Subject: Benchtop spin coater for 300 mm wafers

Hello,

We equip university and pilot-line cleanrooms. Our customers coat single silicon wafers with photoresist by hand, and the large coaters on offer are too big and too dear for them. We want a benchtop spin coater for 300 mm wafers (SEMI M1, 0.775 mm thick) and expect to take 60 a year. Each should cost no more than €9,000 to build.

A typical recipe is 3,000 rpm for 30 seconds, reached within 3 seconds. Some resists need 5,000 rpm. The wafer is loaded by hand, centred within 0.5 mm, and afterwards lifted by its dry back with fingers or a wand. The operator wants to watch it spin.

With the lid shut, the machine must fit 700 mm of bench width, 900 mm of depth including the rear connections, and 400 mm of height. The benches carry 75 kg. The lid should need no more than 40 N by hand and stay open by itself. It must not open while the wafer turns, not even in a power cut, and must resist a 250 N pull where the operator grips it.

The site provides:
- 230 V through a cord with an IEC C13 connector
- vacuum, at least 60 kPa below atmosphere, and nitrogen at 34 kPa, both in 6.35 mm tube
- exhaust hose of 25.4 mm bore
- drain hose of 19 mm bore, emptied by gravity

Resist, PGMEA, acetone and isopropanol get everywhere. They must stay out of the bearings and electrics, and what collects resist must come out from above for cleaning. Liquid sometimes gets sucked in under the wafer. We want to catch at least 25 ml of it and see it before it reaches a valve. Drive and vacuum wear parts must be replaceable with the machine on its bench and connected.

Regards,
Purchasing, laboratory equipment

## Design

**What the wafer asks of the drive**

The wafer weighs 0.128 kg, so its inertia is ½ × 0.128 × 0.15² = 0.00144 kg m². Chuck, spindle and pulleys bring the total to about 0.0022. Reaching 3,000 rpm in 3 s is 105 rad/s², or 0.23 N m before air drag and the motor's own rotor. A catalogue 0.75 kW servo gives 2.39 N m and turns at up to 6,000 rpm, so torque is not the difficulty. Height, liquids and the lid are.

**Holding a wafer that must be picked up by hand**

A chuck nearly as large as the wafer supports it best, but then nobody can reach the back without lift pins through the vacuum face. Doubling a disc's diameter at equal thickness also multiplies its inertia by 16. I choose a 140 mm chuck of anodised aluminium, which leaves 80 mm of dry back free all round. The splash ring's opening is 390 mm, which gives fingers 45 mm beyond the wafer's edge.

Five ring grooves, 3 mm wide, have about 3,770 mm² of area. At 60 kPa they alone hold with 226 N. A wafer 0.5 mm off centre pulls sideways with 0.128 × 0.0005 × 628² = 25 N at 6,000 rpm, so friction of 0.12 is enough.

For centring, a loose acetal vee stands against a 300 mm step on the air ring below the wafer. The operator slides the wafer into it, turns the vacuum on and lifts the vee out. It is 90 mm high, so the lid cannot shut over it.

**Keeping the machine under 400 mm**

A motor in line under the spindle is the simplest drive. Between the lower bearing and the base there are 73 mm, and the motor with its shaft is 147 mm long. The machine would grow from 355 to at least 429 mm, and a solid motor shaft would block the vacuum's way in from below. A hollow-shaft motor solves only the second problem, and costs more than a plain servo with a belt.

So the motor stands 200 mm to the right, on a 15 mm toothed belt with two 40-tooth pulleys. The spindle runs in two sealed 6004 bearings, 116 mm apart, with a 4 mm vacuum bore. A PTFE lip seals its 10 mm tail, where the surface speed at 6,000 rpm is only 3.1 m/s.

Top speed means 100 Hz of excitation, which thin sheet would answer. A 20 mm aluminium drive plate, two 12 × 69 mm webs and the 4 mm stainless base form a box, and two sills lead it out to the feet. I estimate its first resonance above 130 Hz, still to be tested. Aluminium in frame and lid also serves the 75 kg limit, as steel would weigh nearly three times as much at those sizes.

**Where the liquid goes**

Resist leaves the wafer 5 mm below the splash ring's lip, strikes a sloping underside and is turned down into the bowl. It runs down a cone into a well, whose drain is flush with the floor. The exhaust standpipe ends 18 mm above that floor, under a cowl.

Hoses inside the cabinet would be cheaper than pipe, but each joint could leak onto the electrics. Drain and exhaust are therefore welded 316L tube from the bowl to barbs outside the rear panel, falling 2°. Around the spindle, a standing tube, a sponge seal and a collar keep liquid out, and nitrogen flows out along the shaft. A fan blows filtered air into the cabinet.

Liquid drawn in at the chuck drips from the spindle's tail into a translucent trough. It holds 5,274 mm² × 6.8 mm, about 35 ml, below the tail. The suction port is in its roof, 248 mm away, and a window in the side cover shows the level.

**A lid that is light, and locked without power**

The lid is a 534 mm aluminium plate, 12 mm thick, with a 250 mm opening closed by 5 mm borosilicate glass. Hinged at the middle of the rear, it would leave 58 mm between its rim and the cabinet's back, and the post and column behind it reach 10 mm further than that. Across the rear right corner they fit. The column takes hinge and gas spring loads to the base, so the 1.5 mm deck carries neither.

The lid's weight gives about 26 N m when shut. The 600 N spring on a 33 mm lever takes at least 20 N m, and the remaining 6 N m at most is 10 N at the grip, 607 mm from the hinge. At 95° the lid leans past centre on two polyurethane buffers.

A solenoid that pushes a bolt in would free the lid in a power cut. Here a spring pushes it in and current draws it out, and only a standstill monitor can feed that current. The bolt lies over the head of a pin under the lid, 494 mm from the hinge. A 250 N pull becomes 307 N there, and the lock holds 600 N. The pin's 6 mm neck, loaded on one side, sees about 88 MPa. The handle's M8 screw sees about 80 MPa.

The bowl carries the lock, but only sealant holds the bowl to the deck, on a lip that overlaps by 3.5 mm. So a strap reaches over the lip beside the lock and down the front wall, where two M5 screws hold it. It is an angle of 3 mm stainless sheet, 100 mm wide. A bracket from the lock to the base would have to find room among the electrics. The lip pushes the strap up 20 mm behind the wall's face, and 307 × 20 = 6,140 N mm bends it with 41 MPa. The 1.5 mm front wall takes the same moment, which over the strap's width is 164 MPa. In the bowl, equally thin, the lock pulls 25 mm from the strap, and 307 × 25 = 7,675 N mm make 205 MPa over that width. This is above the 170 MPa at which soft 316L begins to give, but below the 1.5 × 170 = 255 MPa at which a flat sheet folds. So the bowl may stay bent, and as the lock's socket is only 26 mm wide, the pull may load less than the strap's width and bend it further. A stiffener welded under the ledge round the socket has to bring the stress below 170 MPa. The same 7.7 N m tip the bowl about the strap, but its own 5 kg hold it down with 13.5 N m, even without sealant.

**Making sixty a year**

Sixty machines do not pay for moulds or press tools.
- **Cabinet:** laser-cut and folded 304 sheet, welded and brushed.
- **Bowl:** spun from 1.5 mm 316L. A folded and welded one would have seams that hold resist.
- **Drive frame, lid plate and hinge:** milled 6061 plate and bar, with plain outlines and threads.
- **Most other round pieces:** turned. The rings in the bowl are HDPE, which stands the solvents.
- **Gaskets:** cut from sheet.

Motor, servo drive, valves, transmitters, gas spring, lock, safety relay, screen and bearings are bought.

**Building and servicing it**

Frame and electrics go on the open base, then the spindle and motor as one unit, then most of the wiring. The cabinet is lowered over them. The bowl follows, its two pipes first, then the strap over its lip, and the rear panel slides over the barbs. Belt and trap go in through the right side, and the lid goes on near the end.

Service uses the same way in. Seal and trap form one drawer on two screws, which drops off the spindle's tail and slides out through an arch in the right sill. The belt follows it.

**Check against the brief**

- **Speed of 5,000 rpm:** met by rating, 6,000 rpm.
- **3,000 rpm in 3 s:** met, 0.23 of 2.39 N m.
- **Centring within 0.5 mm:** to be tested. Collar and air ring have 0.15 mm of radial play together.
- **Size 700 × 900 × 400 mm:** met, 626 × 785 × 355 mm with the lid shut, measured to the ends of the barbs. That leaves 115 mm of depth for the hoses to turn.
- **Mass of 75 kg:** met by calculation, about 65 kg dry; to be weighed.
- **Lid force of 40 N:** about 10 N calculated at both ends of travel. Friction and damping are to be tested.
- **Lid stays open:** met, past centre at 95°.
- **Locked while turning, also without mains:** met in principle. The interlock is to be tested on every machine.
- **250 N pull:** not met yet, as the bowl may stay bent. The lock holds 600 N against 307 N, and the strap carries the pull past the sealant into the front wall. The bowl's sheet sees at least 205 MPa there; it begins to give at 170 and folds at 255. It needs the stiffener, whose size has to be worked out; then bowl and wall are both to be tested under the pull.
- **Watching the wafer:** met, through the 250 mm window.
- **Lifting by the dry back:** met, 80 mm of it is free all round, with 35 mm of room below.
- **Site connections:** met, with a C14 inlet for the C13 cord, push-in fittings for 6.35 mm tube, barbs of 25.4 and 19 mm, and a drain pipe that falls 2° towards the rear.
- **Liquid kept out of bearings and electrics:** to be tested.
- **Cleaning from above:** partly missed. The splash ring lifts out, the chuck has one screw and the air ring three, but the bowl is sealed to the deck and has to be wiped in place. A loose liner must catch the resist there and lift out after the rings; its fit round drain and exhaust has to be worked out.
- **25 ml trap, visible:** volume met, about 35 ml. How well the level shows through the trough's 7 mm end wall is to be tested.
- **Service on the bench:** met for belt and vacuum seal only where their drawer finds some 290 mm free on the right. On 700 mm of bench at most 74 mm is left there: can the buyer clear that side? Changing the spindle bearings in place is to be tested.
- **€9,000:** not costed; parts, machining and assembly have to be priced before release. The belt drive, bought units and absence of moulds serve it.

Some weak spots stay open. The small chuck leaves 80 mm of wafer unsupported, so film evenness at the edge needs a trial. Let go below about 55°, the lid sinks on the spring's damper; how hard it presses on a trapped hand has to be measured. Open, it overhangs the cabinet by about 90 mm on the right and 85 mm at the rear: can the buyer keep that space free?

The most serious concerns the air. Fan and exhaust are not monitored, so a failed one goes unnoticed, and solvent vapour could then gather around live contacts. A flow switch in each air stream, the exhaust's outside the cabinet and approved for solvent vapour, must stop the drive and block the next start; which circuits must also go dead has to be worked out. The model below still lacks these switches, the bowl's liner and its stiffener, and all three hold up its release.

design.py (build123d, millimetres) builds the pieces and their assembly, and ends with product, the parts list, where each made piece names the folder of its shop programs. Its other words: bodies: what moves as one, the first standing still; joins: how the copies of a body hold; joints: a tree, each at 0 in the pose drawn; after: joints that move first; stops: copies that meet at the end of a range; loops: pins that close a linkage; couples: gears, screws, belts and cables; order: each copy with the way it comes from, and how far; show: about six seconds of the product at work; beside: lies by the product; bends: pressed aside as the other moves; yearly: how many are made in a year; spec: the ratings, loads, sizes and flows of such a product; drives: what moves each axis; tools: tool points with their payload; harnesses: wires and cables with their ends, holds and runs, cut to length. Part 1 of 7:

FILE: design.py
"""Benchtop spin coater for 300 mm wafers. Millimetres and degrees; a name that ends in _Z is a height above the bench."""
import math

from build123d import *


# ---------------------------------------------------------------- cabinet
WIDTH = 620  # cabinet, across and front to back
HEIGHT = 280
HALF = WIDTH / 2
SHEET = 1.5
BEND = 2 * SHEET  # outer radius of every fold
WRAP = 9  # the front wall reaches so far round its corners, to the ground weld
RETURN = 26  # flanges that stand on the base
FLANGE = 20  # flanges at the back of hood and console
RELIEF = 0.5  # between flanges that meet
FOOT_H, FOOT_NUT_H = 15, 4
FOOT_X, FOOT_Y = 291, 268
BASE, BASE_T = 604, 4  # base plate
BASE_Z = FOOT_H + FOOT_NUT_H
FLOOR_Z = BASE_Z + BASE_T
DECK_Z = FLOOR_Z + HEIGHT
BASE_SCREW_OUT, BASE_SCREW_PITCH = 293, 200
REAR_GAP = 4  # rear panel, inside the cabinet's outline
REAR_SCREW_IN = 12  # from the cabinet's outline
SERVICE_X, SERVICE_Z, SERVICE_W, SERVICE_H, SERVICE_LAP = -35, 220, 470, 96, 14  # opening in the rear panel
ACCESS_Y, ACCESS_Z, ACCESS_W, ACCESS_H = -15, 150, 500, 190  # opening in the right side, for belt, seal, trap, motor, lid lock, board, supply, servo drive, console and gas spring
ACCESS_ROW, BAY_W, BAY_Z, BAY_LAP = (-230, -110, 110, 230), 170, 33, 7  # it reaches lower before the drive, where trap and belt slide out
SIGHT_Z, SIGHT_W, SIGHT_H, SIGHT_T = 64, 90, 36, 2  # window in the side cover, to watch trap and belt
FAN_X, FAN_Z = 235, 100  # it blows filtered air in, and so keeps solvent vapour from the electrics
AIR_SLOT_X, AIR_SLOT_Y, AIR_SLOT_L, AIR_SLOT_W, AIR_SLOT_PITCH, AIR_SLOTS = -55, -205, 50, 5, 10, 14  # that air leaves through the base, beside the servo drive
CORNER_LEFT, CORNER_RIGHT = 50, 238  # cover on the deck's front right corner
CORNER_SCREW_X, CORNER_SCREW_Y = 212, -271

# ---------------------------------------------------------------- console
CONSOLE_W, CONSOLE_D, CONSOLE_H = 220, 130, 218
CONSOLE_FRONT, CONSOLE_LIP = 75, 8
CONSOLE_FLANGE_H, CONSOLE_SCREW_Z, CONSOLE_SCREW_PITCH = 170, 115, 120
CONSOLE_X = HALF - CONSOLE_W / 2
SLOPE = math.degrees(math.atan2(CONSOLE_H - CONSOLE_FRONT, CONSOLE_D - CONSOLE_LIP))
SLOPE_L = math.hypot(CONSOLE_H - CONSOLE_FRONT, CONSOLE_D - CONSOLE_LIP)
PASSAGE_W, PASSAGE_H, PASSAGE_Z = 170, 168, 144  # from cabinet to console
BEZEL_W, BEZEL_H, BEZEL_T, BEZEL_DOWN = 190, 134, 7, 107  # touch panel; its middle, down the slope
FACE_W, FACE_H, FACE_SUNK = 167, 114, 2
SCREEN_W, SCREEN_H, SCREEN_LOW = 150, 92, 3
CUTOUT_W, CUTOUT_H, PANEL_BACK, CLAMP_IN, CLAMP_T = 178, 122, 32, 20, 2
SWITCH_X, START_X, BUTTONS_DOWN = 26, 68, 22
START_HOLE, START_HEAD, START_HEAD_H, START_LENS, START_TRAVEL, START_DEPTH = 22.2, 31, 6, 18, 3, 30

# ---------------------------------------------------------------- bowl
CX, CY = -10, -15  # axis of bowl, spindle and lid
LIP_R, RIM_R = 280, 272
LEDGE_Z, BOWL_R = 288, 228
CONE_Z, WELL_TOP_Z, WELL_Z, WELL_R = 238, 214, 186, 90
STAND_D, STAND_WALL, STAND_Z = 75, 2, 222  # tube that keeps liquid from the spindle
STAND_SEAL_IN, STAND_SEAL_OUT, STAND_SEAL_T = 66, 83, 8  # it hugs the spindle housing; the tube's end sinks a quarter into it
OUTLET_R, OUTLET_WALL, OUTLET_FALL = 66, 1.5, 2  # exhaust and drain are welded through from the bowl to the outside, and fall so many degrees
EXHAUST_D, EXHAUST_TURN, EXHAUST_TOP_Z, EXHAUST_Z, EXHAUST_BEND = 25, 65, 204, 128, 38
COWL_D, COWL_SEAT, COWL_SEAT_L, COWL_BORE, COWL_H, COWL_ROOF, COWL_PORT = 31, 25.2, 8, 22, 16, 3, 12  # on the exhaust's standpipe
DRAIN_D, DRAIN_TURN, DRAIN_Z, DRAIN_BEND = 20, 115, 126, 30
EXHAUST_BARB, DRAIN_BARB = 25.4, 19  # for 1 inch and 3/4 inch hose
EXHAUST_BORE, DRAIN_BORE = 21, 15
STUB_IN, STUB_OUT = 20, 35  # either side of the rear panel's face
BARB_PITCH, BARB_H, BARB_LAND = 9, 0.7, 2.5
GROMMET_WALL, GROMMET_LIP, GROMMET_CHEEK = 3.5, 2, 2
GASKET_IN, GASKET_OUT, GASKET_T = 240, 268, 2
GASKET_GAP, GASKET_TURN = 54, 48  # the ledge drains into the bowl between the two halves, at hinge and sensor
SPLASH_OPEN, SPLASH_WALL, SPLASH_FOOT_Z = 195, 6, 245  # room round the wafer for fingers or a wand
SPLASH_NOTCH_R, SPLASH_NOTCHES = 10, 4  # they let that liquid past its flange
AIR_RING_R, AIR_RING_HOLE, AIR_RING_TOP_Z, AIR_RING_RIM, AIR_RING_STEP, FINGER_R = 190, 38, 247, 4, 4, 12
V_TOUCH, V_OVER, V_T, V_H = 30, 12, 14, 90  # centring gauge: it touches so many degrees to each side; left in the bowl, it holds the lid's magnet 30 or more off its sensor
V_X, V_Y = -125, 190  # it stands on the bench behind the machine
COLLAR_D, COLLAR_SPIGOT, COLLAR_SEAT_Z, COLLAR_TOP_Z = 96, 70, 236, 241
COLLAR_BORE, COLLAR_HEM_Z, PLENUM_H, PURGE_SLOT = 27, 216, 2, 6

# ---------------------------------------------------------------- spindle and drive
WAFER_D, WAFER_T = 300, 0.775  # SEMI M1
CHUCK_D, CHUCK_Z, CHUCK_T, CHUCK_RIM, CHUCK_HUB = 140, 282, 10, 4, 44  # 80 of the wafer's back stay free all round, for a wand
CHUCK_RINGS, GROOVE_W, GROOVE_DEEP = (16, 28, 40, 52, 64), 3, 0.5
NOSE_D, NOSE_Z, NOSE_L, SHOULDER_D = 20, 250, 20.5, 26
CHUCK_BORE_L, CHUCK_SCREW_SUNK, CHUCK_POCKET = 21, 7, 14
CHUCK_MOUTH, CHUCK_CONE_L = 21.2, 1.6  # the O-ring passes the pins' slot untouched, and a cone leads it into the bore
O_RING_Z, O_RING_ROOT, O_RING_CORD, O_RING_GROOVE = 264, 17, 2, 2.65
DRIVE_PIN_Z, DRIVE_PIN_R, PIN_SLOT_L, PIN_SLOT_W, PIN_SLOT_H, PIN_SLOT_LEAD = 256.5, 5, 30, 4.1, 9, 1.5
CHUCK_SCREW_L = 12  # too short to reach its thread while the chuck stands on the pins
DOWEL_D, DOWEL_HOLE, DOWEL_SLIP, DOWEL_DRILL = 4, 3.98, 4.03, 3.8  # reamed undersize to hold the pin, oversize to slip over it
VACUUM_BORE, CENTRE_HOLE, NOSE_THREAD_L = 4, 5.5, 10
SEAT_D, NOSE_FIT_D, PULLEY_FIT_D, WAIST_D, SEAT_LAP = 20.01, 19.98, 14.98, 19.6, 4  # bearing seats k5; they reach so far into the spacer
NECK_W, NECK_DEEP, THREAD_NECK_W, THREAD_NECK_D = 1.6, 0.3, 2, 18.4  # reliefs at shoulders
SLEEVE_D, SLEEVE_BORE = 25, 20.03  # spacer between the inner rings
BEARING_BORE, BEARING_RACE, BEARING_D, BEARING_W, BEARING_EDGE = 20, 27, 42, 12, 0.6  # 6004, sealed and greased for life
LOWER_BEARING_Z, UPPER_BEARING_Z = 96, 212
PILOT_D, PILOT_TIP_Z = BEARING_D - 0.1, UPPER_BEARING_Z + BEARING_W + 0.2  # of the shaft collar; the upper bearing floats under it
PULLEY_SEAT_D, PULLEY_TOP_Z, KEY_Z, KEY_DEEP = 15, 83, 72, 3
TAIL_D, TAIL_Z = 10, 43
HOUSING_D, HOUSING_TOP_Z, HOUSING_BORE = 66, 228, 36
HOUSING_FLANGE, HOUSING_FLANGE_T, HOUSING_BOLTS, END_BOLTS, END_THREAD_L, CAP_T = 98, 10, 84, 54, 9, 5
PURGE_Z, PURGE_R, PURGE_BORE, PURGE_DEEP, SPOT_FACE = 176, 25, 5, 49, 16
PLATE_Z, PLATE_T, PLATE_W, PLATE_L = 92, 20, 200, 560
PLATE_TOP_Z = PLATE_Z + PLATE_T
FRAME_T, FRAME_H, FRAME_THREAD_L = 12, PLATE_Z - FLOOR_Z, 18
WEB_L, WEB_SCREW_XS, WEB_ARCH_W, WEB_ARCH_H = PLATE_L - 2 * FRAME_T - 1, (-230, -70, 70, 230), 100, 48  # a hand passes the arch, to lift the belt onto the spindle's pulley
SILL_L, SILL_SCREW_YS, SILL_TOP_SCREWS = 556, (-250, -135, 135, 250), 176
SILL_ARCH_W, SILL_ARCH_H, ARCH_R = 156, 55, 10  # trap and belt slide out through the right sill
LEAD_IN = 0.5
BELT_CENTRES = 200
MOTOR_PLATE, MOTOR_PLATE_T, SLACK, TAKE_UP = 130, 8, 10, 4  # the motor stands behind the side opening; it slides so far in, for the belt to pass the flanges, and so far out
MOTOR_PLATE_LEFT, MOTOR_PLATE_RIGHT, MOTOR_ROOM = 53, 72, 3
JACK_L, JACK_THREAD_L = 30, 18  # a screw through the right sill draws the motor away from the spindle
SEAL_CAP_W, SEAL_CAP_REACH, SEAL_CAP_Z, SEAL_CAP_H, SEAL_Z, SEAL_WELL_D = 46, 265, 44.5, 8.5, 46, 14  # seal cap and trap are one drawer, which reaches from the spindle to the side opening
TRAP_W, TRAP_L, TRAP_H, TRAP_FLOOR, TRAP_SCREW_Y, TRAP_SCREW_COUNT, HEAD_ROOM, HEAD_SUNK = 20, 248, 10, 2.5, 17, 5, 8.2, 2.5  # it holds 35 ml below the spindle's tail
TRAP_GASKET_T, TRAP_SQUEEZE = 1, 0.2
SEAL_CAP_TOP_Z, TRAP_Z = SEAL_CAP_Z + SEAL_CAP_H, SEAL_CAP_Z - TRAP_GASKET_T + TRAP_SQUEEZE - TRAP_H
SPACER_D, SPACER_X, SPACER_Y, EAR_W = 16, 95, 58, 22  # the drawer hangs by two ears on pillars, which stand outside the belt
SPIGOT_SEAT, SPIGOT_SEAT_L, SPIGOT_D, SPIGOT_L = 12, 4, 11.97, 3.5  # their lower spigots centre the seal on the housing's bore
SHANK_SEAT_L, SHANK_D, SHANK_L = 9, 12.03, 8  # their upper ones are pressed into the drive plate

# ---------------------------------------------------------------- lid
LID_D, LID_T, LID_EDGE = 534, 12, 2
SKIRT_IN, SKIRT_OUT, SKIRT_H = 241, 266, 15
LID_Z = LEDGE_Z + GASKET_T + SKIRT_H
LID_TOP_Z = LID_Z + LID_T
WINDOW_D, WINDOW_Y, WINDOW_LIP = 250, -75, 3
REBATE_D, GLASS_D, GLASS_T, GLASS_GASKET_T, GLASS_SQUEEZE = 264, 263, 5, 3, 1
WINDOW_RING_D, WINDOW_RING_T, WINDOW_BOLTS, WINDOW_THREAD_L = 294, 4, 277, 7.5
RIM_SCREW_R, RIM_SCREW_TURNS, FRONT_SCREW_TURN = 254, (71, 110, 195, -73, -41), -97
VENT_MIDDLE, VENT_PAIRS = 72, ((228, 58), (218, 87), (206, 133))  # radius, and angle either side of the middle
VENT_D, VENT_SEAT, VENT_SHANK, VENT_BORE, VENT_MOUTH = 20, 5, 14, 9, 16
VENT_FIT_D, VENT_BARB, VENT_BARB_L, VENT_PLAY, VENT_HOLLOW, VENT_SLIT, VENT_SLIT_L = 13.9, 14.6, 2.5, 0.3, 11.5, 2, 9.5  # four fingers snap under the lid
PORT_X, PORT_Y, PORT_FLANGE, PORT_FLANGE_T, PORT_SHANK = 29, 76, 30, 1.5, 16
LOBE_R, LOBE_BLEND = 36, 20  # the window's lip keeps its width round the port
PLUG_D, PLUG_H, PORT_THREAD = 17, 13, 10
PLUG_L, PLUG_NECK_D, PLUG_NECK_W = 12, 7.8, 2.5
COVER_X, COVER_Y, COVER_W, COVER_L, COVER_T, COVER_SUNK, COVER_EDGE = 28, 230, 76, 80, 6, 4, 0.8
COVER_SCREW_X, COVER_SCREW_Y, COVER_WASHER_D, COVER_WASHER_T, COVER_RECESS = 14, 232, 27, 1, 3
NOTCH_R, NOTCH_FROM, NOTCH_TO, NOTCH_CORNER, UNDERCUT_TO, UNDERCUT_H = 246, -133, -116, 6, -101, 9
TAB_R, TAB_TURN, TAB_ROUND, TAB_T, TAB_EDGE = 256, -136.5, 13, 6, 1  # steel plate over the lid sensor
TAB_SCREW_R, TAB_SCREW_TURN, TAB_IN, TAB_OUT, TAB_END = 240, -129, 231, 276, -110
SENSOR_R, SENSOR_TURN, THIMBLE_D, THIMBLE_GAP = 258, -130, 18, 1  # closed thimble over the lid sensor, and its gap to that plate
THIMBLE_L, THIMBLE_ROOF, THIMBLE_THREAD_L, THIMBLE_DRILL, SENSOR_IN, MAGNET_PLAY = 36, 1, 33, 11, 31, 0.1
KEEPER_T = 0.5  # sheet under that plate, which shuts the magnet in
GRIP_X, GRIP_Y, GRIP_D, GRIP_L = -130, -338, 32, 88
ARM_TURN, ARM_L, ARM_T, ARM_FOOT_L, ARM_FOOT_H, ARM_ROOT = 80, 153, 24, 26, 14, 4
ARM_THREAD_L, GRIP_THREAD_L, ARM_DOWEL_L, ARM_DOWEL_SUNK = 20, 24, 12, 5

# ---------------------------------------------------------------- lid lock, under the front rim screw
LOCK_Z, BOLT_D, BOLT_STROKE, BOLT_PLAY = 269, 8, 6, 0.5
LOCK_PIN_D, LOCK_PIN_THREAD_L, LOCK_COLLAR_D, LOCK_COLLAR_T = 12, 15, 15, 1.5
LOCK_NECK_D, LOCK_NECK_Z, LOCK_HEAD_D, LOCK_HEAD_T, LOCK_TIP_D, LOCK_CONE = 6, 276, 14, 2, 4, 30  # the cone pushes the bolt aside
LOCK_RECESS_W, LOCK_RECESS_H = 28, 6  # in the lid's skirt
SOCKET_D, SOCKET_BORE, SOCKET_TOP_Z, SOCKET_FLOOR_Z, SOCKET_Z = 24, 20, 293, 250, 247  # its rim stands above the ledge, and its floor is closed
SOCKET_W, SOCKET_REACH, SOCKET_OFF = 26, 22, 1.8  # it stands so far beyond the pin, which swings as it rises
STRAP_W, STRAP_LEG, STRAP_T, STRAP_LAP = 100, 40, 3, 5  # angle over the bowl's lip, which takes the lock's pull to the front wall

# ---------------------------------------------------------------- hinge; u runs from the bowl's axis out to the hinge
HINGE_TURN = 42
BLOCK_W, BLOCK_H, BLOCK_FRONT_R, BLOCK_BACK_U = 100, 38, 230, 260
PIVOT_U, PIVOT_Z, PIVOT_D, LID_OPENS = 302, 332, 10, 95  # the open lid leans on its stop, past centre
LUG_IN, LUG_OUT, LUG_R, HEEL_L, HEEL_T, HEEL_ROOT = 22, 33, 12, 26, 8, 9  # each lug ends in a heel, which meets the post
HINGE_V = BLOCK_W / 2 - LUG_OUT  # the lugs are flush with one side of the block
PIVOT_HOLE, BLOCK_THREAD_L, EYE_ROOM = 10.03, 15, 12.5  # the pins slip in, and set screws lock them
CHEEK_IN, CHEEK_OUT, CHEEK_R = 13, 21, 11
HINGE_POST_U, HINGE_POST_L, HINGE_POST_W, HINGE_FOOT_T = 283, 51, 68, 13
BUFFER_D, BUFFER_H, BUFFER_DISC, BUFFER_STUD_L = 10, 5, 1, 8  # the heels land on two buffers
POST_DOWEL_D, POST_DOWEL_L, POST_DOWEL_U, POST_DOWELS_APART, POST_DOWEL_SUNK = 5, 20, 310, 33, 10  # they locate column, deck and post on each other
POST_DOWEL_HOLE, POST_DOWEL_SLIP, POST_DOWEL_DRILL, POST_DOWEL_ROOM = 4.98, 5.03, 4.8, 9
BOND_U, DECK_STUD_U, DECK_STUD_V = 289, 335, 42  # ends of the lid's earth wire
SHIM_T, SHIM_COUNT = 0.5, 2  # one more or one less sets the lid flat on its gasket
HINGE_POST_Z = DECK_Z + SHIM_COUNT * SHIM_T
COLUMN_U, COLUMN_T, COLUMN_W, COLUMN_H, COLUMN_THREAD_L, CLEVIS_THREAD_L = 305, 30, 50, HEIGHT - SHEET, 18, 14
STRUT_TOP_U, STRUT_TOP_Z, STRUT_FOOT_U, STRUT_FOOT_Z = 269, 324, 268, 86
STRUT_PIN_D, EYE_GAP = 8, 11
UPSTAND_U, UPSTAND_L, UPSTAND_W, UPSTAND_WALL, UPSTAND_R = 279, 50, 25, 2, 5  # tube round the gas spring, welded into the bowl
UPSTAND_Z, UPSTAND_H, UPSTAND_PLAY, UPSTAND_ROOM = 284, 24, 0.1, 2  # its top stands above the bowl's lip; its gaps to deck and lid
CLEVIS_W, CLEVIS_H, CLEVIS_T, CLEVIS_SCREWS, CLEVIS_EAR, CLEVIS_THROAT, CLEVIS_ROOT = 24, 58, 8, 44, 10, 14, 4
PIN_HEAD, CLIP_D, CLIP_GROOVE, CLIP_PLAY = 12, 6, 0.75, 0.3  # strut pins, for DIN 6799 6
WIPER_T, WIPER_SLIT, WIPER_LIP_L, WIPER_LIP_W = 1, 0.6, 42, 9.5  # a slit sheet on that tube keeps drips, fingers and dropped things out

# ---------------------------------------------------------------- electrics and gas
BRACKET_T, BRACKET_BEND, BRACKET_FOOT, BRACKET_SCREW_OUT = 5, 12, 40, 28  # the bend's outer radius
DRIVE_X, DRIVE_Y, DRIVE_Z = -260, -215, 129
RESISTOR_X, RESISTOR_Y, RESISTOR_HOLES = -205, -145, 110
SUPPLY_X, SUPPLY_Y, SUPPLY_HOLES = 25, -215, 94
BOARD_X, BOARD_Y, BOARD_L, BOARD_W, BOARD_T, BOARD_EDGE, BOARD_CORNER = 185, -200, 160, 100, 1.6, 6, 3
HEADER_X, HEADER_Y, HEADER_PITCH = 24, 0, 2.54  # the controller is programmed here
RAIL_X, RAIL_Y, RAIL_L, RAIL_SCREW_IN, RAIL_FACE = -146, 175, 242, 40, 5.5  # top-hat rail 35 x 7.5, EN 60715; its face above the units' feet
BREAKER, CONTACTOR, RELAY = (35.6, 85, 68, 45, 44, 2, 1), (45, 58, 73, 35, 51, 5, 1), (22.5, 100, 115, 62, 85, 4, 2)  # width, height, depth, nose, shoulder, poles, tiers
TERMINAL, END_STOP = (5.2, 66, 42, 28, 24, 1, 2), (8, 45, 27.5, 30, 22, 0, 1)  # a terminal takes four wires, one in each clamp
TIER_IN, TIER_UP, ENTRY_D, ENTRY_DEEP, ENTRY_DOWN = 10, 14, 4, 3, 8  # from one tier of clamps to the next, and a wire's entry under its screw
BRIDGE_PIN_D, BRIDGE_PIN_L = 2, 12
FILTER_X, FILTER_Y, FILTER_HOLES = -170, 262, 76
INLET_X, INLET_Z, EARTH_X, EARTH_Y = -250, 65, -246, 246
HOOD_STUD_Y, REAR_STUD_X, DRIVE_STUD_X, DRIVE_STUD_Y = 110, -100, -115, -265  # for their earth wires
DUCT_W, DUCT_H, DUCT_WALL, DUCT_L, DUCT_XS, DUCT_SLOT_PITCH, DUCT_THREAD_L = 40, 25, 1.5, 140, (-150, -105, 116), 20, 8  # on the drive plate: mains, control, gas
MANIFOLD_X, GAS_Z, MANIFOLD_W, MANIFOLD_L, MANIFOLD_H, CHANNELS = 115, 140, 100, 85, 34, 36
CHANNEL_D, VALVE_IN, VALVE_PORTS, VALVE_PORT_D, GAUGE_IN, RESTRICTOR, RESTRICTOR_DOWN = 5, 28, 12, 3, 65, 1.5, 10
INLET_DEEP, OUTLET_DEEP = VALVE_IN - VALVE_PORTS / 2 + 2, MANIFOLD_L - VALVE_IN - VALVE_PORTS / 2 + 2
VALVE_THREAD_L, MANIFOLD_THREAD_L, GAUGE_PORT_L, GAUGE_DEEPER = 7, 12, 14, 2.5
PORT_RING_BORE, PORT_RING_CORD, PORT_RING_SEAT, PORT_RING_DEEP = 4, 1.5, 7, 1.15  # O-rings under the valves, and their counterbores
VALVE_W, VALVE_L, VALVE_H, VALVE_COIL_H = 22, 36, 20, 30
VACUUM_X, PURGE_X = MANIFOLD_X - CHANNELS / 2, MANIFOLD_X + CHANNELS / 2
TUBE_D, FITTING_H, PORT_THREAD_L, PORT_DEEPER, ELBOW_H = 6.35, 19, 7.5, 2, 12
G8, G4 = (9.73, 0.907), (13.157, 1.337)  # G1/8 and G1/4, ISO 228: diameter and pitch

# ---------------------------------------------------------------- what holds and takes the wiring
MOUNT_W, MOUNT_L, MOUNT_H, MOUNT_WELL, MOUNT_BRIDGE, TIE_SLOT_W, TIE_SLOT_H = 20, 14, 9, 8.2, 2, 5, 2  # screwed saddle for a cable tie
PAD_W, PAD_T, PAD_BOSS, PAD_H = 19, 1.5, 10, 5.5  # adhesive one, where no screw can go
WALL_PAD_X, WALL_PAD_Z, DRIVE_PAD_UP, DRIVE_PAD_OUT = 296, 140, 41, 150  # behind the front wall, and on the servo drive's side
DUCT_TIE_OUT, PLATE_TIES = 15, {"bowl": (-200, 70, 0), "hose 1": (150, 70, 135), "hose 2": (256, 56, 90)}  # on the drive plate: beyond both ends of each duct; and at x, y, turn
FLOOR_TIES = {"filter": (-170, 231, 90), "fan 1": (10, 258, 90), "fan 2": (150, 258, 90), "resistor 1": (-135, -170, 0), "resistor 2": (-90, -229, 90),  # on the base
              "mains 1": (-95, -140, 90), "mains 2": (-10, -140, 90)}
CABLE_BRACKET_XS, CABLE_BRACKET_W, CABLE_BRACKET_H, CABLE_BRACKET_FOOT = (0, 90), 25, 102, 118  # they reach out from the drive plate, and hold the cables before the servo drive's plugs
CABLE_BRACKET_HOLES, CABLE_BRACKET_TIE = (105, 118), 82  # along the foot
P_CLIP_W, P_CLIP_REACH, P_CLIP_GAP, LOCK_CLIP_Z = 10, 11, 0.2, 195  # width; from cable to screw; between the legs
CABLE_CLIP, MOTOR_CLIP, BRAID_CLIP = (6, 1.2), (7, 1.2), (7, 0.6)  # bore and band
M12_SOCKET, M8_SOCKET = (12, 10, 9), (8, 6.5, 7)  # IEC 61076-2-101, -111 and -104: thread, bore, depth
SOCKETS = {"D-sub 9": (19.5, 11, 6), "RJ45": (11.9, 6.9, 13),  # IEC 60807-3 and 60603-7: along the pins, across, deep
           **{f"pluggable {pitch} {poles}": (poles * pitch + 1, across, deep) for pitch, across, deep in ((3.81, 11.4, 6), (5.08, 15.4, 8)) for poles in (3, 4, 5)}}
SERVO_PLUGS = {"motor": ("pluggable 5.08 4", -1, 21), "mains": ("pluggable 5.08 5", -1, -16), "resistor": ("pluggable 5.08 3", -1, -47),  # plug, column, height above the middle
               "encoder": ("D-sub 9", 1, 41), "bus": ("pluggable 3.81 5", 1, 11), "echo": ("RJ45", 1, -11), "torque off": ("pluggable 3.81 3", 1, -31), "inputs": ("pluggable 3.81 4", 1, -51)}
PANEL_PLUGS = {"power": ("pluggable 3.81 3", -15, 40), "bus": ("D-sub 9", 20, 40)}  # plug, and its place on the touch panel's back
SINK_BOND_DOWN, SINK_BOND_OUT, SINK_FIN = 59, 30, 6.25  # earth screw in the outer fin of the servo drive's heat sink
MONITOR_SOCKET_Y, SWITCH_TAB_X, SWITCH_TAB_Y = -20, 4, 4.5  # the standstill monitor's socket, and the mains switch's tabs, from their middles

# ---------------------------------------------------------------- fasteners
PITCH = {3: 0.5, 4: 0.7, 5: 0.8, 6: 1, 8: 1.25, 10: 1.5}
TAP_DRILL = {3: 2.5, 4: 3.3, 5: 4.2, 6: 5, 8: 6.8, 10: 8.5, G8[0]: 8.8, G4[0]: 11.8}
CLEAR = {3: 3.4, 4: 4.5, 5: 5.5, 6: 6.6, 8: 9, 10: 11}
KEY_SIZE = {3: 2, 4: 2.5, 5: 3, 6: 4, 8: 5, 10: 6}  # hexagon socket of button and countersunk heads
CAP_HEAD = {3: (5.5, 2.5), 4: (7, 3), 5: (8.5, 4), 6: (10, 5), 8: (13, 6)}  # ISO 4762: head and socket
BUTTON_HEAD = {3: (5.7, 1.65), 4: (7.6, 2.2), 5: (9.5, 2.75), 6: (10.5, 3.3), 8: (14, 4.4)}  # ISO 7380
CLINCH = {4: (7.9, 2, 5.4), 5: (8.7, 2, 6.4), 6: (11, 4, 8.7)}  # body, its height, shank
SUNK_HEAD = 2.24  # ISO 10642, times the thread
DRILL_POINT, REAM_SHORT = 140, 0.6

# ---------------------------------------------------------------- bought units, at their catalogue sizes
MOTOR_SQ, MOTOR_L, MOTOR_FLANGE_T, MOTOR_BOLTS, MOTOR_PILOT, MOTOR_PILOT_H = 80, 112, 8, 90, 70, 3
MOTOR_D, MOTOR_SHAFT_L, MOTOR_KEY, ENCODER_W, ENCODER_L, MOTOR_PLUGS, MOTOR_PLUG_OUT = 19, 35, 6, 76, 23, (58, 78), 52
SERVO_W, SERVO_H, SERVO_D, SERVO_SINK, SERVO_HX, SERVO_HY = 70, 168, 180, 54, 58, 156
SERVO_BODY_H, SERVO_PLATE_T, SERVO_COLUMN = 143, 3, 14
PULLEY_TEETH, PULLEY_OD, PULLEY_GROOVE, PULLEY_FLANGE, PULLEY_FLANGE_T = 40, 62.52, 2.16, 70, 1.5  # HTD 5M
PULLEY_HUB, PULLEY_HUB_L, PULLEY_L = 40, 8, 28
BELT_PITCH, BELT_W, BELT_BACK, BELT_LAND = 5, 15, 1.17, 0.57
BELT_TOOTH = ((-1.8, 0), (-1.44, 0.97), (-0.75, 1.85), (0.75, 1.85), (1.44, 0.97), (1.8, 0))  # along the belt, and depth
KEY_B, KEY_H, KEY_L = 5, 5, 20
WAVE_OD, WAVE_ID, WAVE_T, WAVE_HIGH = 41.6, 35, 0.5, 2  # 4 high when free
LOCK_NUT_D, LOCK_NUT_OD, LOCK_NUT_H = 20, 32, 10
SEAL_OD, SEAL_W = 22, 7
STRUT_L, STRUT_STROKE, STRUT_ROD, STRUT_TUBE, STRUT_BODY, STRUT_END, EYE_D, EYE_T = 285, 100, 8, 18, 142, 20, 16, 10
BUSH_OD, BUSH_L, BUSH_FLANGE = 12, 9, 18
SENSOR_D, SENSOR_L, SENSOR_THREAD_L, SENSOR_NUT, SENSOR_NUT_H = 12, 60, 42, 17, 4
SENSOR_PITCH, MAGNET_D, MAGNET_T = 1, 12, 4
LOCK_D, LOCK_L, LOCK_NOSE_D, LOCK_NOSE_L, LOCK_PITCH, LOCK_KNOB_D, LOCK_KNOB_L, LOCK_PLUG_IN, LOCK_PLUG_OUT = 30, 56, 16, 11, 1, 12, 10, 12, 23
FOOT_D, FOOT_SOLE, FOOT_STUD_L = 30, 25, 20
ROCKER_HOLE, ROCKER_BEZEL, ROCKER_LIP, ROCKER_DEPTH, ROCKER_BALL, ROCKER_TIP = 23, 28, 3, 17, 19.2, 10
INLET_CUT_W, INLET_CUT_H, INLET_CUT_R, INLET_T, INLET_LUGS, INLET_BACK = 27.5, 47.5, 2, 3, (-20, 20), 24
INLET_PINS, INLET_SWITCH_Y, INLET_TILT, TAB_L = ((-7, -15.5), (7, -15.5), (0, -11.5)), 14, 9, 8
SUPPLY_L, SUPPLY_W, SUPPLY_H, SUPPLY_STEP, SUPPLY_PITCH, SUPPLY_POLES, SUPPLY_BLOCK_H = 99, 82, 30, 17, 9.5, ("+V", "-V", "PE", "N", "L"), 17
RESISTOR_L, RESISTOR_W, RESISTOR_H, FILTER_L, FILTER_W, FILTER_H = 94, 30, 20, 58, 40, 30
THERMOSTAT_D, THERMOSTAT_H, THERMOSTAT_X = 16, 10, 25
FILTER_INSERT, FILTER_POLE_L, FILTER_PITCH = (28, 14), 68, 16
STANDOFF_L, POLES, POLE_PITCH, POLE_HOLE = 10, 12, 5.08, 1.4  # the board's upright headers take pluggable terminal blocks
GAUGE_D, GAUGE_H, GAUGE_THREAD_L = 22, 52, 12
FAN_W, FAN_T, FAN_PITCH, FAN_HOLE, FAN_FLANGE, FAN_BORE, FAN_HUB, FAN_STRUT, FAN_BLADES = 80, 25, 71.5, 4.3, 4, 76.4, 35, 3, 7
GRILLE_W, GRILLE_T, GRILLE_RIB, MAT_T, RETAINER_WALL = 83, 3, 2, 4, 1.5
LUG_D, LUG_T, LUG_NECK, LUG_BARREL, LUG_BARREL_L = 9.5, 0.8, 6.5, 4, 5  # ring terminal M5
STUD_L, MAINS_STUD_L, STUD_RUN_OUT, STUD_FLANGE, STUD_FLANGE_T, LOCK_WASHER_T, EARTH_NUT_H = 12, 20, 2, 6.5, 1, 1.2, 4.7

UP = (Align.CENTER, Align.CENTER, Align.MIN)
DOWN = (Align.CENTER, Align.CENTER, Align.MAX)
X, Y, Z = Vector(1, 0, 0), Vector(0, 1, 0), Vector(0, 0, 1)


# ================================================================ where the pieces and their fasteners stand
def polar(radius, angle):
    return radius * math.cos(math.radians(angle)), radius * math.sin(math.radians(angle))


def facing(point, way, x_dir=None):
    """The place at a point whose z looks along `way`."""
    return Location(Plane(point, x_dir=x_dir, z_dir=way))


def on_axis(z):
    return Pos(CX, CY, z)


def round_axis(radius, angle, z):
    return on_axis(z) * Pos(*polar(radius, angle))


def on_hinge(u, v, z):
    return on_axis(z) * Rot(0, 0, HINGE_TURN) * Pos(u, HINGE_V + v, 0)


def corners(place, across, along):
    return [place * Pos(i * across / 2, j * along / 2, 0) for i in (-1, 1) for j in (-1, 1)]


def behind(places, depth):
    """The places on the far side of a wall, looking the other way."""
    return [place * Pos(0, 0, -depth) * FLIP for place in places]


def raised(places, height):
    return [place * Pos(0, 0, height) for place in places]


def each(name, count, first=1):
    return [f"{name}-{k}" for k in range(first, first + (count if isinstance(count, int) else len(count)))]


FLIP = Rot(180, 0, 0)
U, V = Vector(*polar(1, HINGE_TURN)), Vector(*polar(1, HINGE_TURN + 90))

# cabinet
BASE_AT = Pos(0, 0, BASE_Z)
HOOD_AT = Pos(0, 0, FLOOR_Z)
FRONT_AT = Pos(0, -HALF, FLOOR_Z)
REAR_AT = Pos(0, HALF, FLOOR_Z)
SERVICE_AT = facing((SERVICE_X, HALF, SERVICE_Z), Y, -X)
ACCESS_AT = facing((HALF, ACCESS_Y, ACCESS_Z), X, Y)
CORNER_AT = Pos(CORNER_SCREW_X, CORNER_SCREW_Y, DECK_Z)
FEET = corners(Pos(0, 0, FOOT_H), 2 * FOOT_X, 2 * FOOT_Y)
BASE_ROW = (-BASE_SCREW_PITCH, 0, BASE_SCREW_PITCH)
SIDE_SCREWS = [facing((side * BASE_SCREW_OUT, y, BASE_Z), -Z) for side in (-1, 1) for y in BASE_ROW]
FRONT_SCREWS, BACK_SCREWS = [[facing((x, side * BASE_SCREW_OUT, BASE_Z), -Z) for x in BASE_ROW] for side in (-1, 1)]
BASE_SCREWS = SIDE_SCREWS + FRONT_SCREWS + BACK_SCREWS
REAR_SCREWS = [facing((x, HALF, DECK_Z - REAR_SCREW_IN), Y) for x in (-210, -70, 70, 210)]
REAR_SCREWS += [facing((side * (HALF - REAR_SCREW_IN), HALF, z), Y) for side in (-1, 1) for z in (90, 220)]
SERVICE_SCREWS = [SERVICE_AT * Pos(x, side * (SERVICE_H + SERVICE_LAP) / 2, SHEET) for side in (-1, 1) for x in BASE_ROW]
ACCESS_SCREWS = [ACCESS_AT * Pos(x, side * (ACCESS_H + SERVICE_LAP) / 2, SHEET) for side in (-1, 1) for x in ACCESS_ROW]
CORNER_SCREW = CORNER_AT * Pos(0, 0, SHEET)
SIGHT_AT = facing((HALF + SHEET, ACCESS_Y, SIGHT_Z), X, Y)
SIGHT_SCREWS = corners(SIGHT_AT * Pos(0, 0, SIGHT_T), SIGHT_W + SERVICE_LAP, SIGHT_H + SERVICE_LAP)
GRILLE_AT = facing((FAN_X, HALF, FAN_Z), Y, -X)
FAN_AT = GRILLE_AT * Pos(0, 0, -SHEET - FAN_T)
FAN_SCREWS = corners(GRILLE_AT * Pos(0, 0, GRILLE_T), FAN_PITCH, FAN_PITCH)
FAN_NUTS = behind(FAN_SCREWS, GRILLE_T + SHEET + FAN_FLANGE)

# console
CONSOLE_AT = Pos(CONSOLE_X, -HALF, FLOOR_Z)
SLOPE_FACE = Pos(0, -CONSOLE_LIP, CONSOLE_H) * Rot(SLOPE, 0, 0)  # in the console: z out of the slope, y up it
PANEL_AT = CONSOLE_AT * SLOPE_FACE * Pos(0, -BEZEL_DOWN, 0)
SWITCH_AT, START_AT = [CONSOLE_AT * SLOPE_FACE * Pos(x, -BUTTONS_DOWN, 0) for x in (SWITCH_X, START_X)]
PANEL_CLAMPS = [PANEL_AT * Rot(0, 0, turn) * Pos(CUTOUT_W / 2 - CLAMP_IN, y, -PANEL_BACK) * FLIP for turn in (0, 180) for y in (-25, 25)]
CONSOLE_SCREWS = corners(facing((CONSOLE_X, SHEET - HALF, CONSOLE_SCREW_Z), Y, X), CONSOLE_W - 2 * REAR_SCREW_IN, CONSOLE_SCREW_PITCH)

# lid lock
LOCK_PIN_AT = round_axis(RIM_SCREW_R, FRONT_SCREW_TURN, LID_Z)
SOCKET_AT = round_axis(RIM_SCREW_R, FRONT_SCREW_TURN, LOCK_Z) * Pos(-U * SOCKET_OFF)
LOCK_AT = SOCKET_AT * facing((SOCKET_REACH, 0, 0), X, Y)
STRAP_AT = Pos(LOCK_PIN_AT.position.X, -HALF, DECK_Z + SHEET)
STRAP_SCREWS = [STRAP_AT * facing((x, -STRAP_T, -STRAP_LEG / 2), -Y) for x in (-35, 35)]
STRAP_NUTS = behind(STRAP_SCREWS, STRAP_T + SHEET)

# bowl and its lines
BOWL_AT = on_axis(WELL_Z - SHEET)
EXHAUST_AT, DRAIN_AT = round_axis(OUTLET_R, EXHAUST_TURN, EXHAUST_Z), round_axis(OUTLET_R, DRAIN_TURN, DRAIN_Z)
COWL_AT = round_axis(OUTLET_R, EXHAUST_TURN, EXHAUST_TOP_Z) * Rot(0, 0, EXHAUST_TURN + 45)
COWL_PORTS = [COWL_AT * facing((*polar(COWL_D / 2, turn), COWL_H / 2), Vector(*polar(1, turn))) for turn in range(0, 360, 90)]
BOWL_HOLES = ((round_axis(OUTLET_R, EXHAUST_TURN, WELL_Z), EXHAUST_D), (round_axis(OUTLET_R, DRAIN_TURN, WELL_Z), DRAIN_D), (round_axis(SENSOR_R, SENSOR_TURN, LEDGE_Z), THIMBLE_D),
              (SOCKET_AT * Pos(0, 0, LEDGE_Z - LOCK_Z), SOCKET_D))
OUTLET_WAY = Y.rotate(Axis.X, -OUTLET_FALL)
EXHAUST_RUN, DRAIN_RUN = [(HALF - elbow.position.Y) / OUTLET_WAY.Y for elbow in (EXHAUST_AT, DRAIN_AT)]
EXHAUST_STUB_AT, DRAIN_STUB_AT = [facing(elbow.position + OUTLET_WAY * run, OUTLET_WAY, X) for elbow, run in ((EXHAUST_AT, EXHAUST_RUN), (DRAIN_AT, DRAIN_RUN))]
EXHAUST_GROMMET_AT, DRAIN_GROMMET_AT = [facing(place.position, Y) for place in (EXHAUST_STUB_AT, DRAIN_STUB_AT)]
GASKETS = [on_axis(LEDGE_Z) * Rot(0, 0, GASKET_TURN + turn) for turn in (0, 180)]
COLLAR_SCREWS = [round_axis(END_BOLTS / 2, turn, COLLAR_TOP_Z) for turn in (60, 180, 300)]
AIR_RING_SCREWS = [round_axis(END_BOLTS / 2, turn, AIR_RING_TOP_Z) for turn in (90, 210, 330)]
MAGNET_AT = round_axis(SENSOR_R, SENSOR_TURN, LID_TOP_Z + KEEPER_T)
THIMBLE_AT = round_axis(SENSOR_R, SENSOR_TURN, LID_TOP_Z - THIMBLE_GAP - THIMBLE_L) * Rot(0, 0, SENSOR_TURN + 90)
SENSOR_AT = THIMBLE_AT * Pos(0, 0, SENSOR_IN)

# spindle and drive
WEBS = [Pos(0, CY + side * (PLATE_W - FRAME_T) / 2, FLOOR_Z) for side in (-1, 1)]
SILLS = [Pos(side * (PLATE_L - FRAME_T) / 2, 0, FLOOR_Z) for side in (-1, 1)]
WEB_SEATS = [web * Pos(x, 0, 0) for web in WEBS for x in WEB_SCREW_XS]
PLATE_SCREWS = raised(WEB_SEATS + [sill * Pos(0, CY + side * SILL_TOP_SCREWS / 2, 0) for sill in SILLS for side in (-1, 1)], FRAME_H + PLATE_T)
FRAME_SCREWS = behind(WEB_SEATS + [sill * Pos(0, y, 0) for sill in SILLS for y in SILL_SCREW_YS], BASE_T)
HOUSING_SCREWS = [round_axis(HOUSING_BOLTS / 2, turn, PLATE_TOP_Z + HOUSING_FLANGE_T) for turn in range(45, 360, 90)]
CAP_SCREWS = [round_axis(END_BOLTS / 2, turn, LOWER_BEARING_Z - CAP_T) * FLIP for turn in range(45, 360, 90)]
BEARINGS = [on_axis(LOWER_BEARING_Z), on_axis(UPPER_BEARING_Z)]
DRIVE_PINS = [facing((CX + side * DRIVE_PIN_R, CY, DRIVE_PIN_Z), X * side) for side in (-1, 1)]
KEY_AT = facing((CX + PULLEY_SEAT_D / 2 - KEY_DEEP, CY, KEY_Z), X, Z)
CHUCK_SCREW = on_axis(CHUCK_Z - CHUCK_SCREW_SUNK)
MOTOR_X = CX + BELT_CENTRES
MOTOR_AT = facing((MOTOR_X, CY, PLATE_Z), -Z, X)
MOTOR_PLATE_AT = Pos(MOTOR_X, CY, PLATE_Z - MOTOR_PLATE_T)
MOTOR_SCREWS = [Pos(MOTOR_X, CY, PLATE_Z + MOTOR_FLANGE_T) * Pos(*polar(MOTOR_BOLTS / 2, turn)) for turn in range(45, 360, 90)]
TENSION_WASHERS = corners(Pos(MOTOR_X, CY, PLATE_TOP_Z), 70, 110)
TENSION_SCREWS = raised(TENSION_WASHERS, 1.6)
JACK_SCREW = facing((PLATE_L / 2, CY, PLATE_Z - MOTOR_PLATE_T / 2), X)
JACK_THREAD = MOTOR_PLATE_AT * facing((MOTOR_PLATE_RIGHT, 0, MOTOR_PLATE_T / 2), X)
SPINDLE_PULLEY_AT, MOTOR_PULLEY_AT = [facing((x, CY, PULLEY_TOP_Z), -Z, X) for x in (CX, MOTOR_X)]
BELT_AT = Pos(CX, CY, PULLEY_TOP_Z - (PULLEY_HUB_L + PULLEY_L) / 2)
SET_SCREWS = [pulley * Rot(0, 0, turn) * facing((tip + 8, 0, PULLEY_HUB_L / 2), X) for pulley, turn, tip in (
    (SPINDLE_PULLEY_AT, 0, PULLEY_SEAT_D / 2 - KEY_DEEP + KEY_H), (SPINDLE_PULLEY_AT, 90, PULLEY_SEAT_D / 2),
    (MOTOR_PULLEY_AT, 0, MOTOR_D / 2 + 0.4 * MOTOR_KEY), (MOTOR_PULLEY_AT, 90, MOTOR_D / 2))]
SEAL_CAP_AT, TRAP_AT = on_axis(SEAL_CAP_Z), on_axis(TRAP_Z)
SEAL_PILLARS = [on_axis(SEAL_CAP_TOP_Z) * Pos(SPACER_X, side * SPACER_Y, 0) for side in (-1, 1)]
SPACER_SCREWS, SPACER_NUTS = raised(SEAL_PILLARS, PLATE_TOP_Z - SEAL_CAP_TOP_Z), behind(SEAL_PILLARS, SEAL_CAP_H)
TRAP_SCREWS = [TRAP_AT * Pos(k * TRAP_L / (TRAP_SCREW_COUNT - 1), side * TRAP_SCREW_Y, HEAD_SUNK) * FLIP for k in range(TRAP_SCREW_COUNT) for side in (-1, 1)]

# lid
LID_AT = on_axis(LID_Z)
SKIRT_AT = on_axis(LID_Z - SKIRT_H)
WINDOW_AT = LID_AT * Pos(0, WINDOW_Y, 0)
WINDOW_RING_AT = WINDOW_AT * Pos(0, 0, -WINDOW_RING_T)
WINDOW_SCREWS = [WINDOW_RING_AT * Pos(*polar(WINDOW_BOLTS / 2, (k + 0.5) * 45)) * FLIP for k in range(8)]
RIM_SCREWS = [round_axis(RIM_SCREW_R, turn, LID_TOP_Z) for turn in RIM_SCREW_TURNS]
FRONT_RIM_SCREW = round_axis(RIM_SCREW_R, FRONT_SCREW_TURN, LID_TOP_Z)
VENTS = [round_axis(r, VENT_MIDDLE + side * turn, LID_TOP_Z - VENT_SEAT) for r, turn in VENT_PAIRS for side in (-1, 1)]
PORT_AT = on_axis(LID_TOP_Z) * Pos(PORT_X, PORT_Y, 0)
PLUG_AT = PORT_AT * Pos(0, 0, PORT_FLANGE_T)
COVER_AT = on_axis(LID_TOP_Z - COVER_SUNK) * Pos(COVER_X, COVER_Y, 0)
COVER_WASHER_AT = on_axis(LID_TOP_Z - COVER_SUNK + COVER_T - COVER_RECESS) * Pos(COVER_SCREW_X, COVER_SCREW_Y, 0)
COVER_SCREW = COVER_WASHER_AT * Pos(0, 0, COVER_WASHER_T)
KEEPER_AT = round_axis(TAB_R, TAB_TURN, LID_TOP_Z)
TAB_AT = KEEPER_AT * Pos(0, 0, KEEPER_T)
TAB_SCREW, SMALL_TAB_SCREW = TAB_AT * Pos(0, 0, TAB_T), round_axis(TAB_SCREW_R, TAB_SCREW_TURN, LID_TOP_Z + KEEPER_T + TAB_T)
ARM_AT = Pos(GRIP_X, GRIP_Y, LID_TOP_Z + ARM_FOOT_H) * Rot(0, 0, ARM_TURN)
GRIP_SCREW = ARM_AT * Pos(0, 0, ARM_T)
ARM_SCREW = ARM_AT * Pos(ARM_L - ARM_FOOT_L / 2, 0, -ARM_FOOT_H - LID_T) * FLIP
ARM_DOWEL = ARM_AT * Pos(ARM_L - ARM_FOOT_L / 2, 10, -ARM_FOOT_H - ARM_DOWEL_SUNK)

# hinge
PIVOT_AT = on_hinge(PIVOT_U, 0, PIVOT_Z)
UPSTAND_AT = on_hinge(UPSTAND_U, 0, UPSTAND_Z)
COLUMN_AT = on_hinge(COLUMN_U + COLUMN_T / 2, 0, FLOOR_Z)
BLOCK_SCREWS = [on_hinge(244, v - HINGE_V, LID_Z) * FLIP for v in (-38, -20, 20, 38)]
HINGE_POST_SCREWS = [on_hinge(u, v, HINGE_POST_Z + HINGE_FOOT_T) for u, v in ((COLUMN_U + 20, -14), (COLUMN_U + 20, 14), (COLUMN_U + 8, 0))]
SHIMS = [on_hinge(COLUMN_U, 0, DECK_Z + k * SHIM_T) for k in range(SHIM_COUNT)]
POST_DOWELS = [on_hinge(POST_DOWEL_U, side * POST_DOWELS_APART / 2, DECK_Z - SHEET) for side in (-1, 1)]
BUFFERS = [PIVOT_AT * facing((-HEEL_T / 2 - BUFFER_H, side * (LUG_IN + LUG_OUT) / 2, HINGE_POST_Z + HINGE_FOOT_T / 2 - PIVOT_Z), X) for side in (-1, 1)]
BUFFER_EAR_L = PIVOT_U - HEEL_T / 2 - BUFFER_H - HINGE_POST_U
COLUMN_SCREWS = behind([COLUMN_AT * Pos(0, v, 0) for v in (-14, 14)], BASE_T)
HINGE_BUSHES = [PIVOT_AT * facing((0, side * CHEEK_OUT, 0), Y * side) for side in (-1, 1)]
HINGE_PINS = [PIVOT_AT * facing((0, side * LUG_OUT, 0), Y * -side) for side in (-1, 1)]
PIN_SCREWS = [PIVOT_AT * Pos(0, side * (LUG_IN + LUG_OUT) / 2, PIVOT_D / 2 + 6) for side in (-1, 1)]
STRUT_TOP, CLEVIS_AT = on_hinge(STRUT_TOP_U, 0, STRUT_TOP_Z), on_hinge(STRUT_FOOT_U, 0, STRUT_FOOT_Z)
STRUT_LINE = CLEVIS_AT.position - STRUT_TOP.position
STRUT_TUBE_AT = facing(STRUT_TOP.position, V, STRUT_LINE)
STRUT_ROD_AT = STRUT_TUBE_AT * Pos(STRUT_LINE.length - STRUT_L, 0, 0)
CLEVIS_SCREW_PLACES = [CLEVIS_AT * facing((COLUMN_U - CLEVIS_T - STRUT_FOOT_U, 0, side * CLEVIS_SCREWS / 2), -X) for side in (-1, 1)]
TOP_PIN_AT, FOOT_PIN_AT = STRUT_TOP * facing((0, LUG_OUT, 0), Y, -Z), CLEVIS_AT * facing((0, -CLEVIS_W / 2, 0), -Y, -Z)
STRUT_CLIPS = [TOP_PIN_AT * Pos(0, 0, -2 * LUG_OUT - 1), FOOT_PIN_AT * Pos(0, 0, -CLEVIS_W - 1)]

# electrics
DRIVE_AT = facing((DRIVE_X, DRIVE_Y, DRIVE_Z), X, Y)
DRIVE_SCREWS = corners(DRIVE_AT * Pos(0, 0, SERVO_PLATE_T), SERVO_HX, SERVO_HY)
DRIVE_BRACKET_AT = Pos(DRIVE_X, DRIVE_Y, FLOOR_Z)
DRIVE_FOOT_SCREWS = behind([DRIVE_BRACKET_AT * Pos(BRACKET_SCREW_OUT, side * 25, 0) for side in (-1, 1)], BASE_T)  # from below, since the drive covers them
RESISTOR_AT, FILTER_AT = Pos(RESISTOR_X, RESISTOR_Y, FLOOR_Z), Pos(FILTER_X, FILTER_Y, FLOOR_Z)
FILTER_POLES = [FILTER_AT * Pos(0, side * FILTER_PITCH / 2, FILTER_H / 2) for side in (-1, 1)]
DUCTS = [Pos(x, CY, PLATE_TOP_Z) for x in DUCT_XS]
SUPPLY_AT = Pos(SUPPLY_X, SUPPLY_Y, FLOOR_Z) * Rot(0, 0, 90)
UNIT_SCREWS = [unit * Pos(side * holes / 2, 0, DUCT_WALL) for unit, holes in ((RESISTOR_AT, RESISTOR_HOLES), (FILTER_AT, FILTER_HOLES), (SUPPLY_AT * Rot(0, 0, -90), SUPPLY_HOLES))
               for side in (-1, 1)]
THERMOSTAT_AT = RESISTOR_AT * Pos(THERMOSTAT_X, 0, RESISTOR_H)
DUCT_SCREWS = [duct * Pos(0, side * (DUCT_L / 2 - 20), DUCT_WALL) for duct in DUCTS for side in (-1, 1)]
STANDOFFS = corners(Pos(BOARD_X, BOARD_Y, FLOOR_Z), BOARD_L - 2 * BOARD_EDGE, BOARD_W - 2 * BOARD_EDGE)
BOARD_AT = Pos(BOARD_X, BOARD_Y, FLOOR_Z + STANDOFF_L)
BOARD_SCREWS, STANDOFF_SCREWS = raised(STANDOFFS, STANDOFF_L + BOARD_T), behind(STANDOFFS, BASE_T)
BOARD_TERMINALS = [BOARD_AT * Pos(x, y, BOARD_T) * Rot(0, 0, turn) for x, y, turn in (
    (-35, BOARD_W / 2 - BOARD_EDGE, 180), (BOARD_EDGE - BOARD_L / 2, 0, -90), (35, BOARD_EDGE - BOARD_W / 2, 0))]  # gas, drive, console
RAIL_AT = Pos(RAIL_X, RAIL_Y, FLOOR_Z)
RAIL_WASHERS = [RAIL_AT * Pos(side * (RAIL_L / 2 - RAIL_SCREW_IN), 0, 1) for side in (-1, 1)]
RAIL_SCREWS = raised(RAIL_WASHERS, 0.8)
RAIL_ROW = {"End stop-1": END_STOP, "Earth terminal-1": TERMINAL, "End stop-2": END_STOP, "Breaker-1": BREAKER,  # the second stop leaves room for fingers at the earth terminal
            **dict.fromkeys([*each("Terminal", 4), "Earth terminal-2"], TERMINAL),  # strip X1, mains
            "Contactor-1": CONTACTOR, "Safety relay-1": RELAY, "Standstill monitor-1": RELAY,
            **dict.fromkeys([*each("Terminal", 2, 5), "Earth terminal-3", *each("Terminal", 8, 7)], TERMINAL), "End stop-3": END_STOP}  # strip X2, 24 V
RAIL_WIDTHS = [unit[0] for unit in RAIL_ROW.values()]
ON_RAIL = {name: RAIL_AT * Pos(sum(RAIL_WIDTHS[:k]) + (RAIL_WIDTHS[k] - sum(RAIL_WIDTHS)) / 2, 0, 2) for k, name in enumerate(RAIL_ROW)}
END_STOPS, TERMINAL_PLACES, EARTH_PLACES = [[place for name, place in ON_RAIL.items() if name.startswith(kind)] for kind in ("End stop", "Terminal", "Earth terminal")]
BRIDGED = (1, 3, 7, 9, 11)  # each of these terminals with the next: L, N, 0 V, the supply's 24 V, the board's fused 24 V
BRIDGES = [ON_RAIL[f"Terminal-{k}"] * Pos(TERMINAL[0] / 2, 0, RAIL_FACE + TERMINAL[2]) for k in BRIDGED]
INLET_AT = facing((INLET_X, HALF, INLET_Z), Y, -X)
INLET_SCREWS = [INLET_AT * Pos(x, 0, INLET_T) for x in INLET_LUGS]
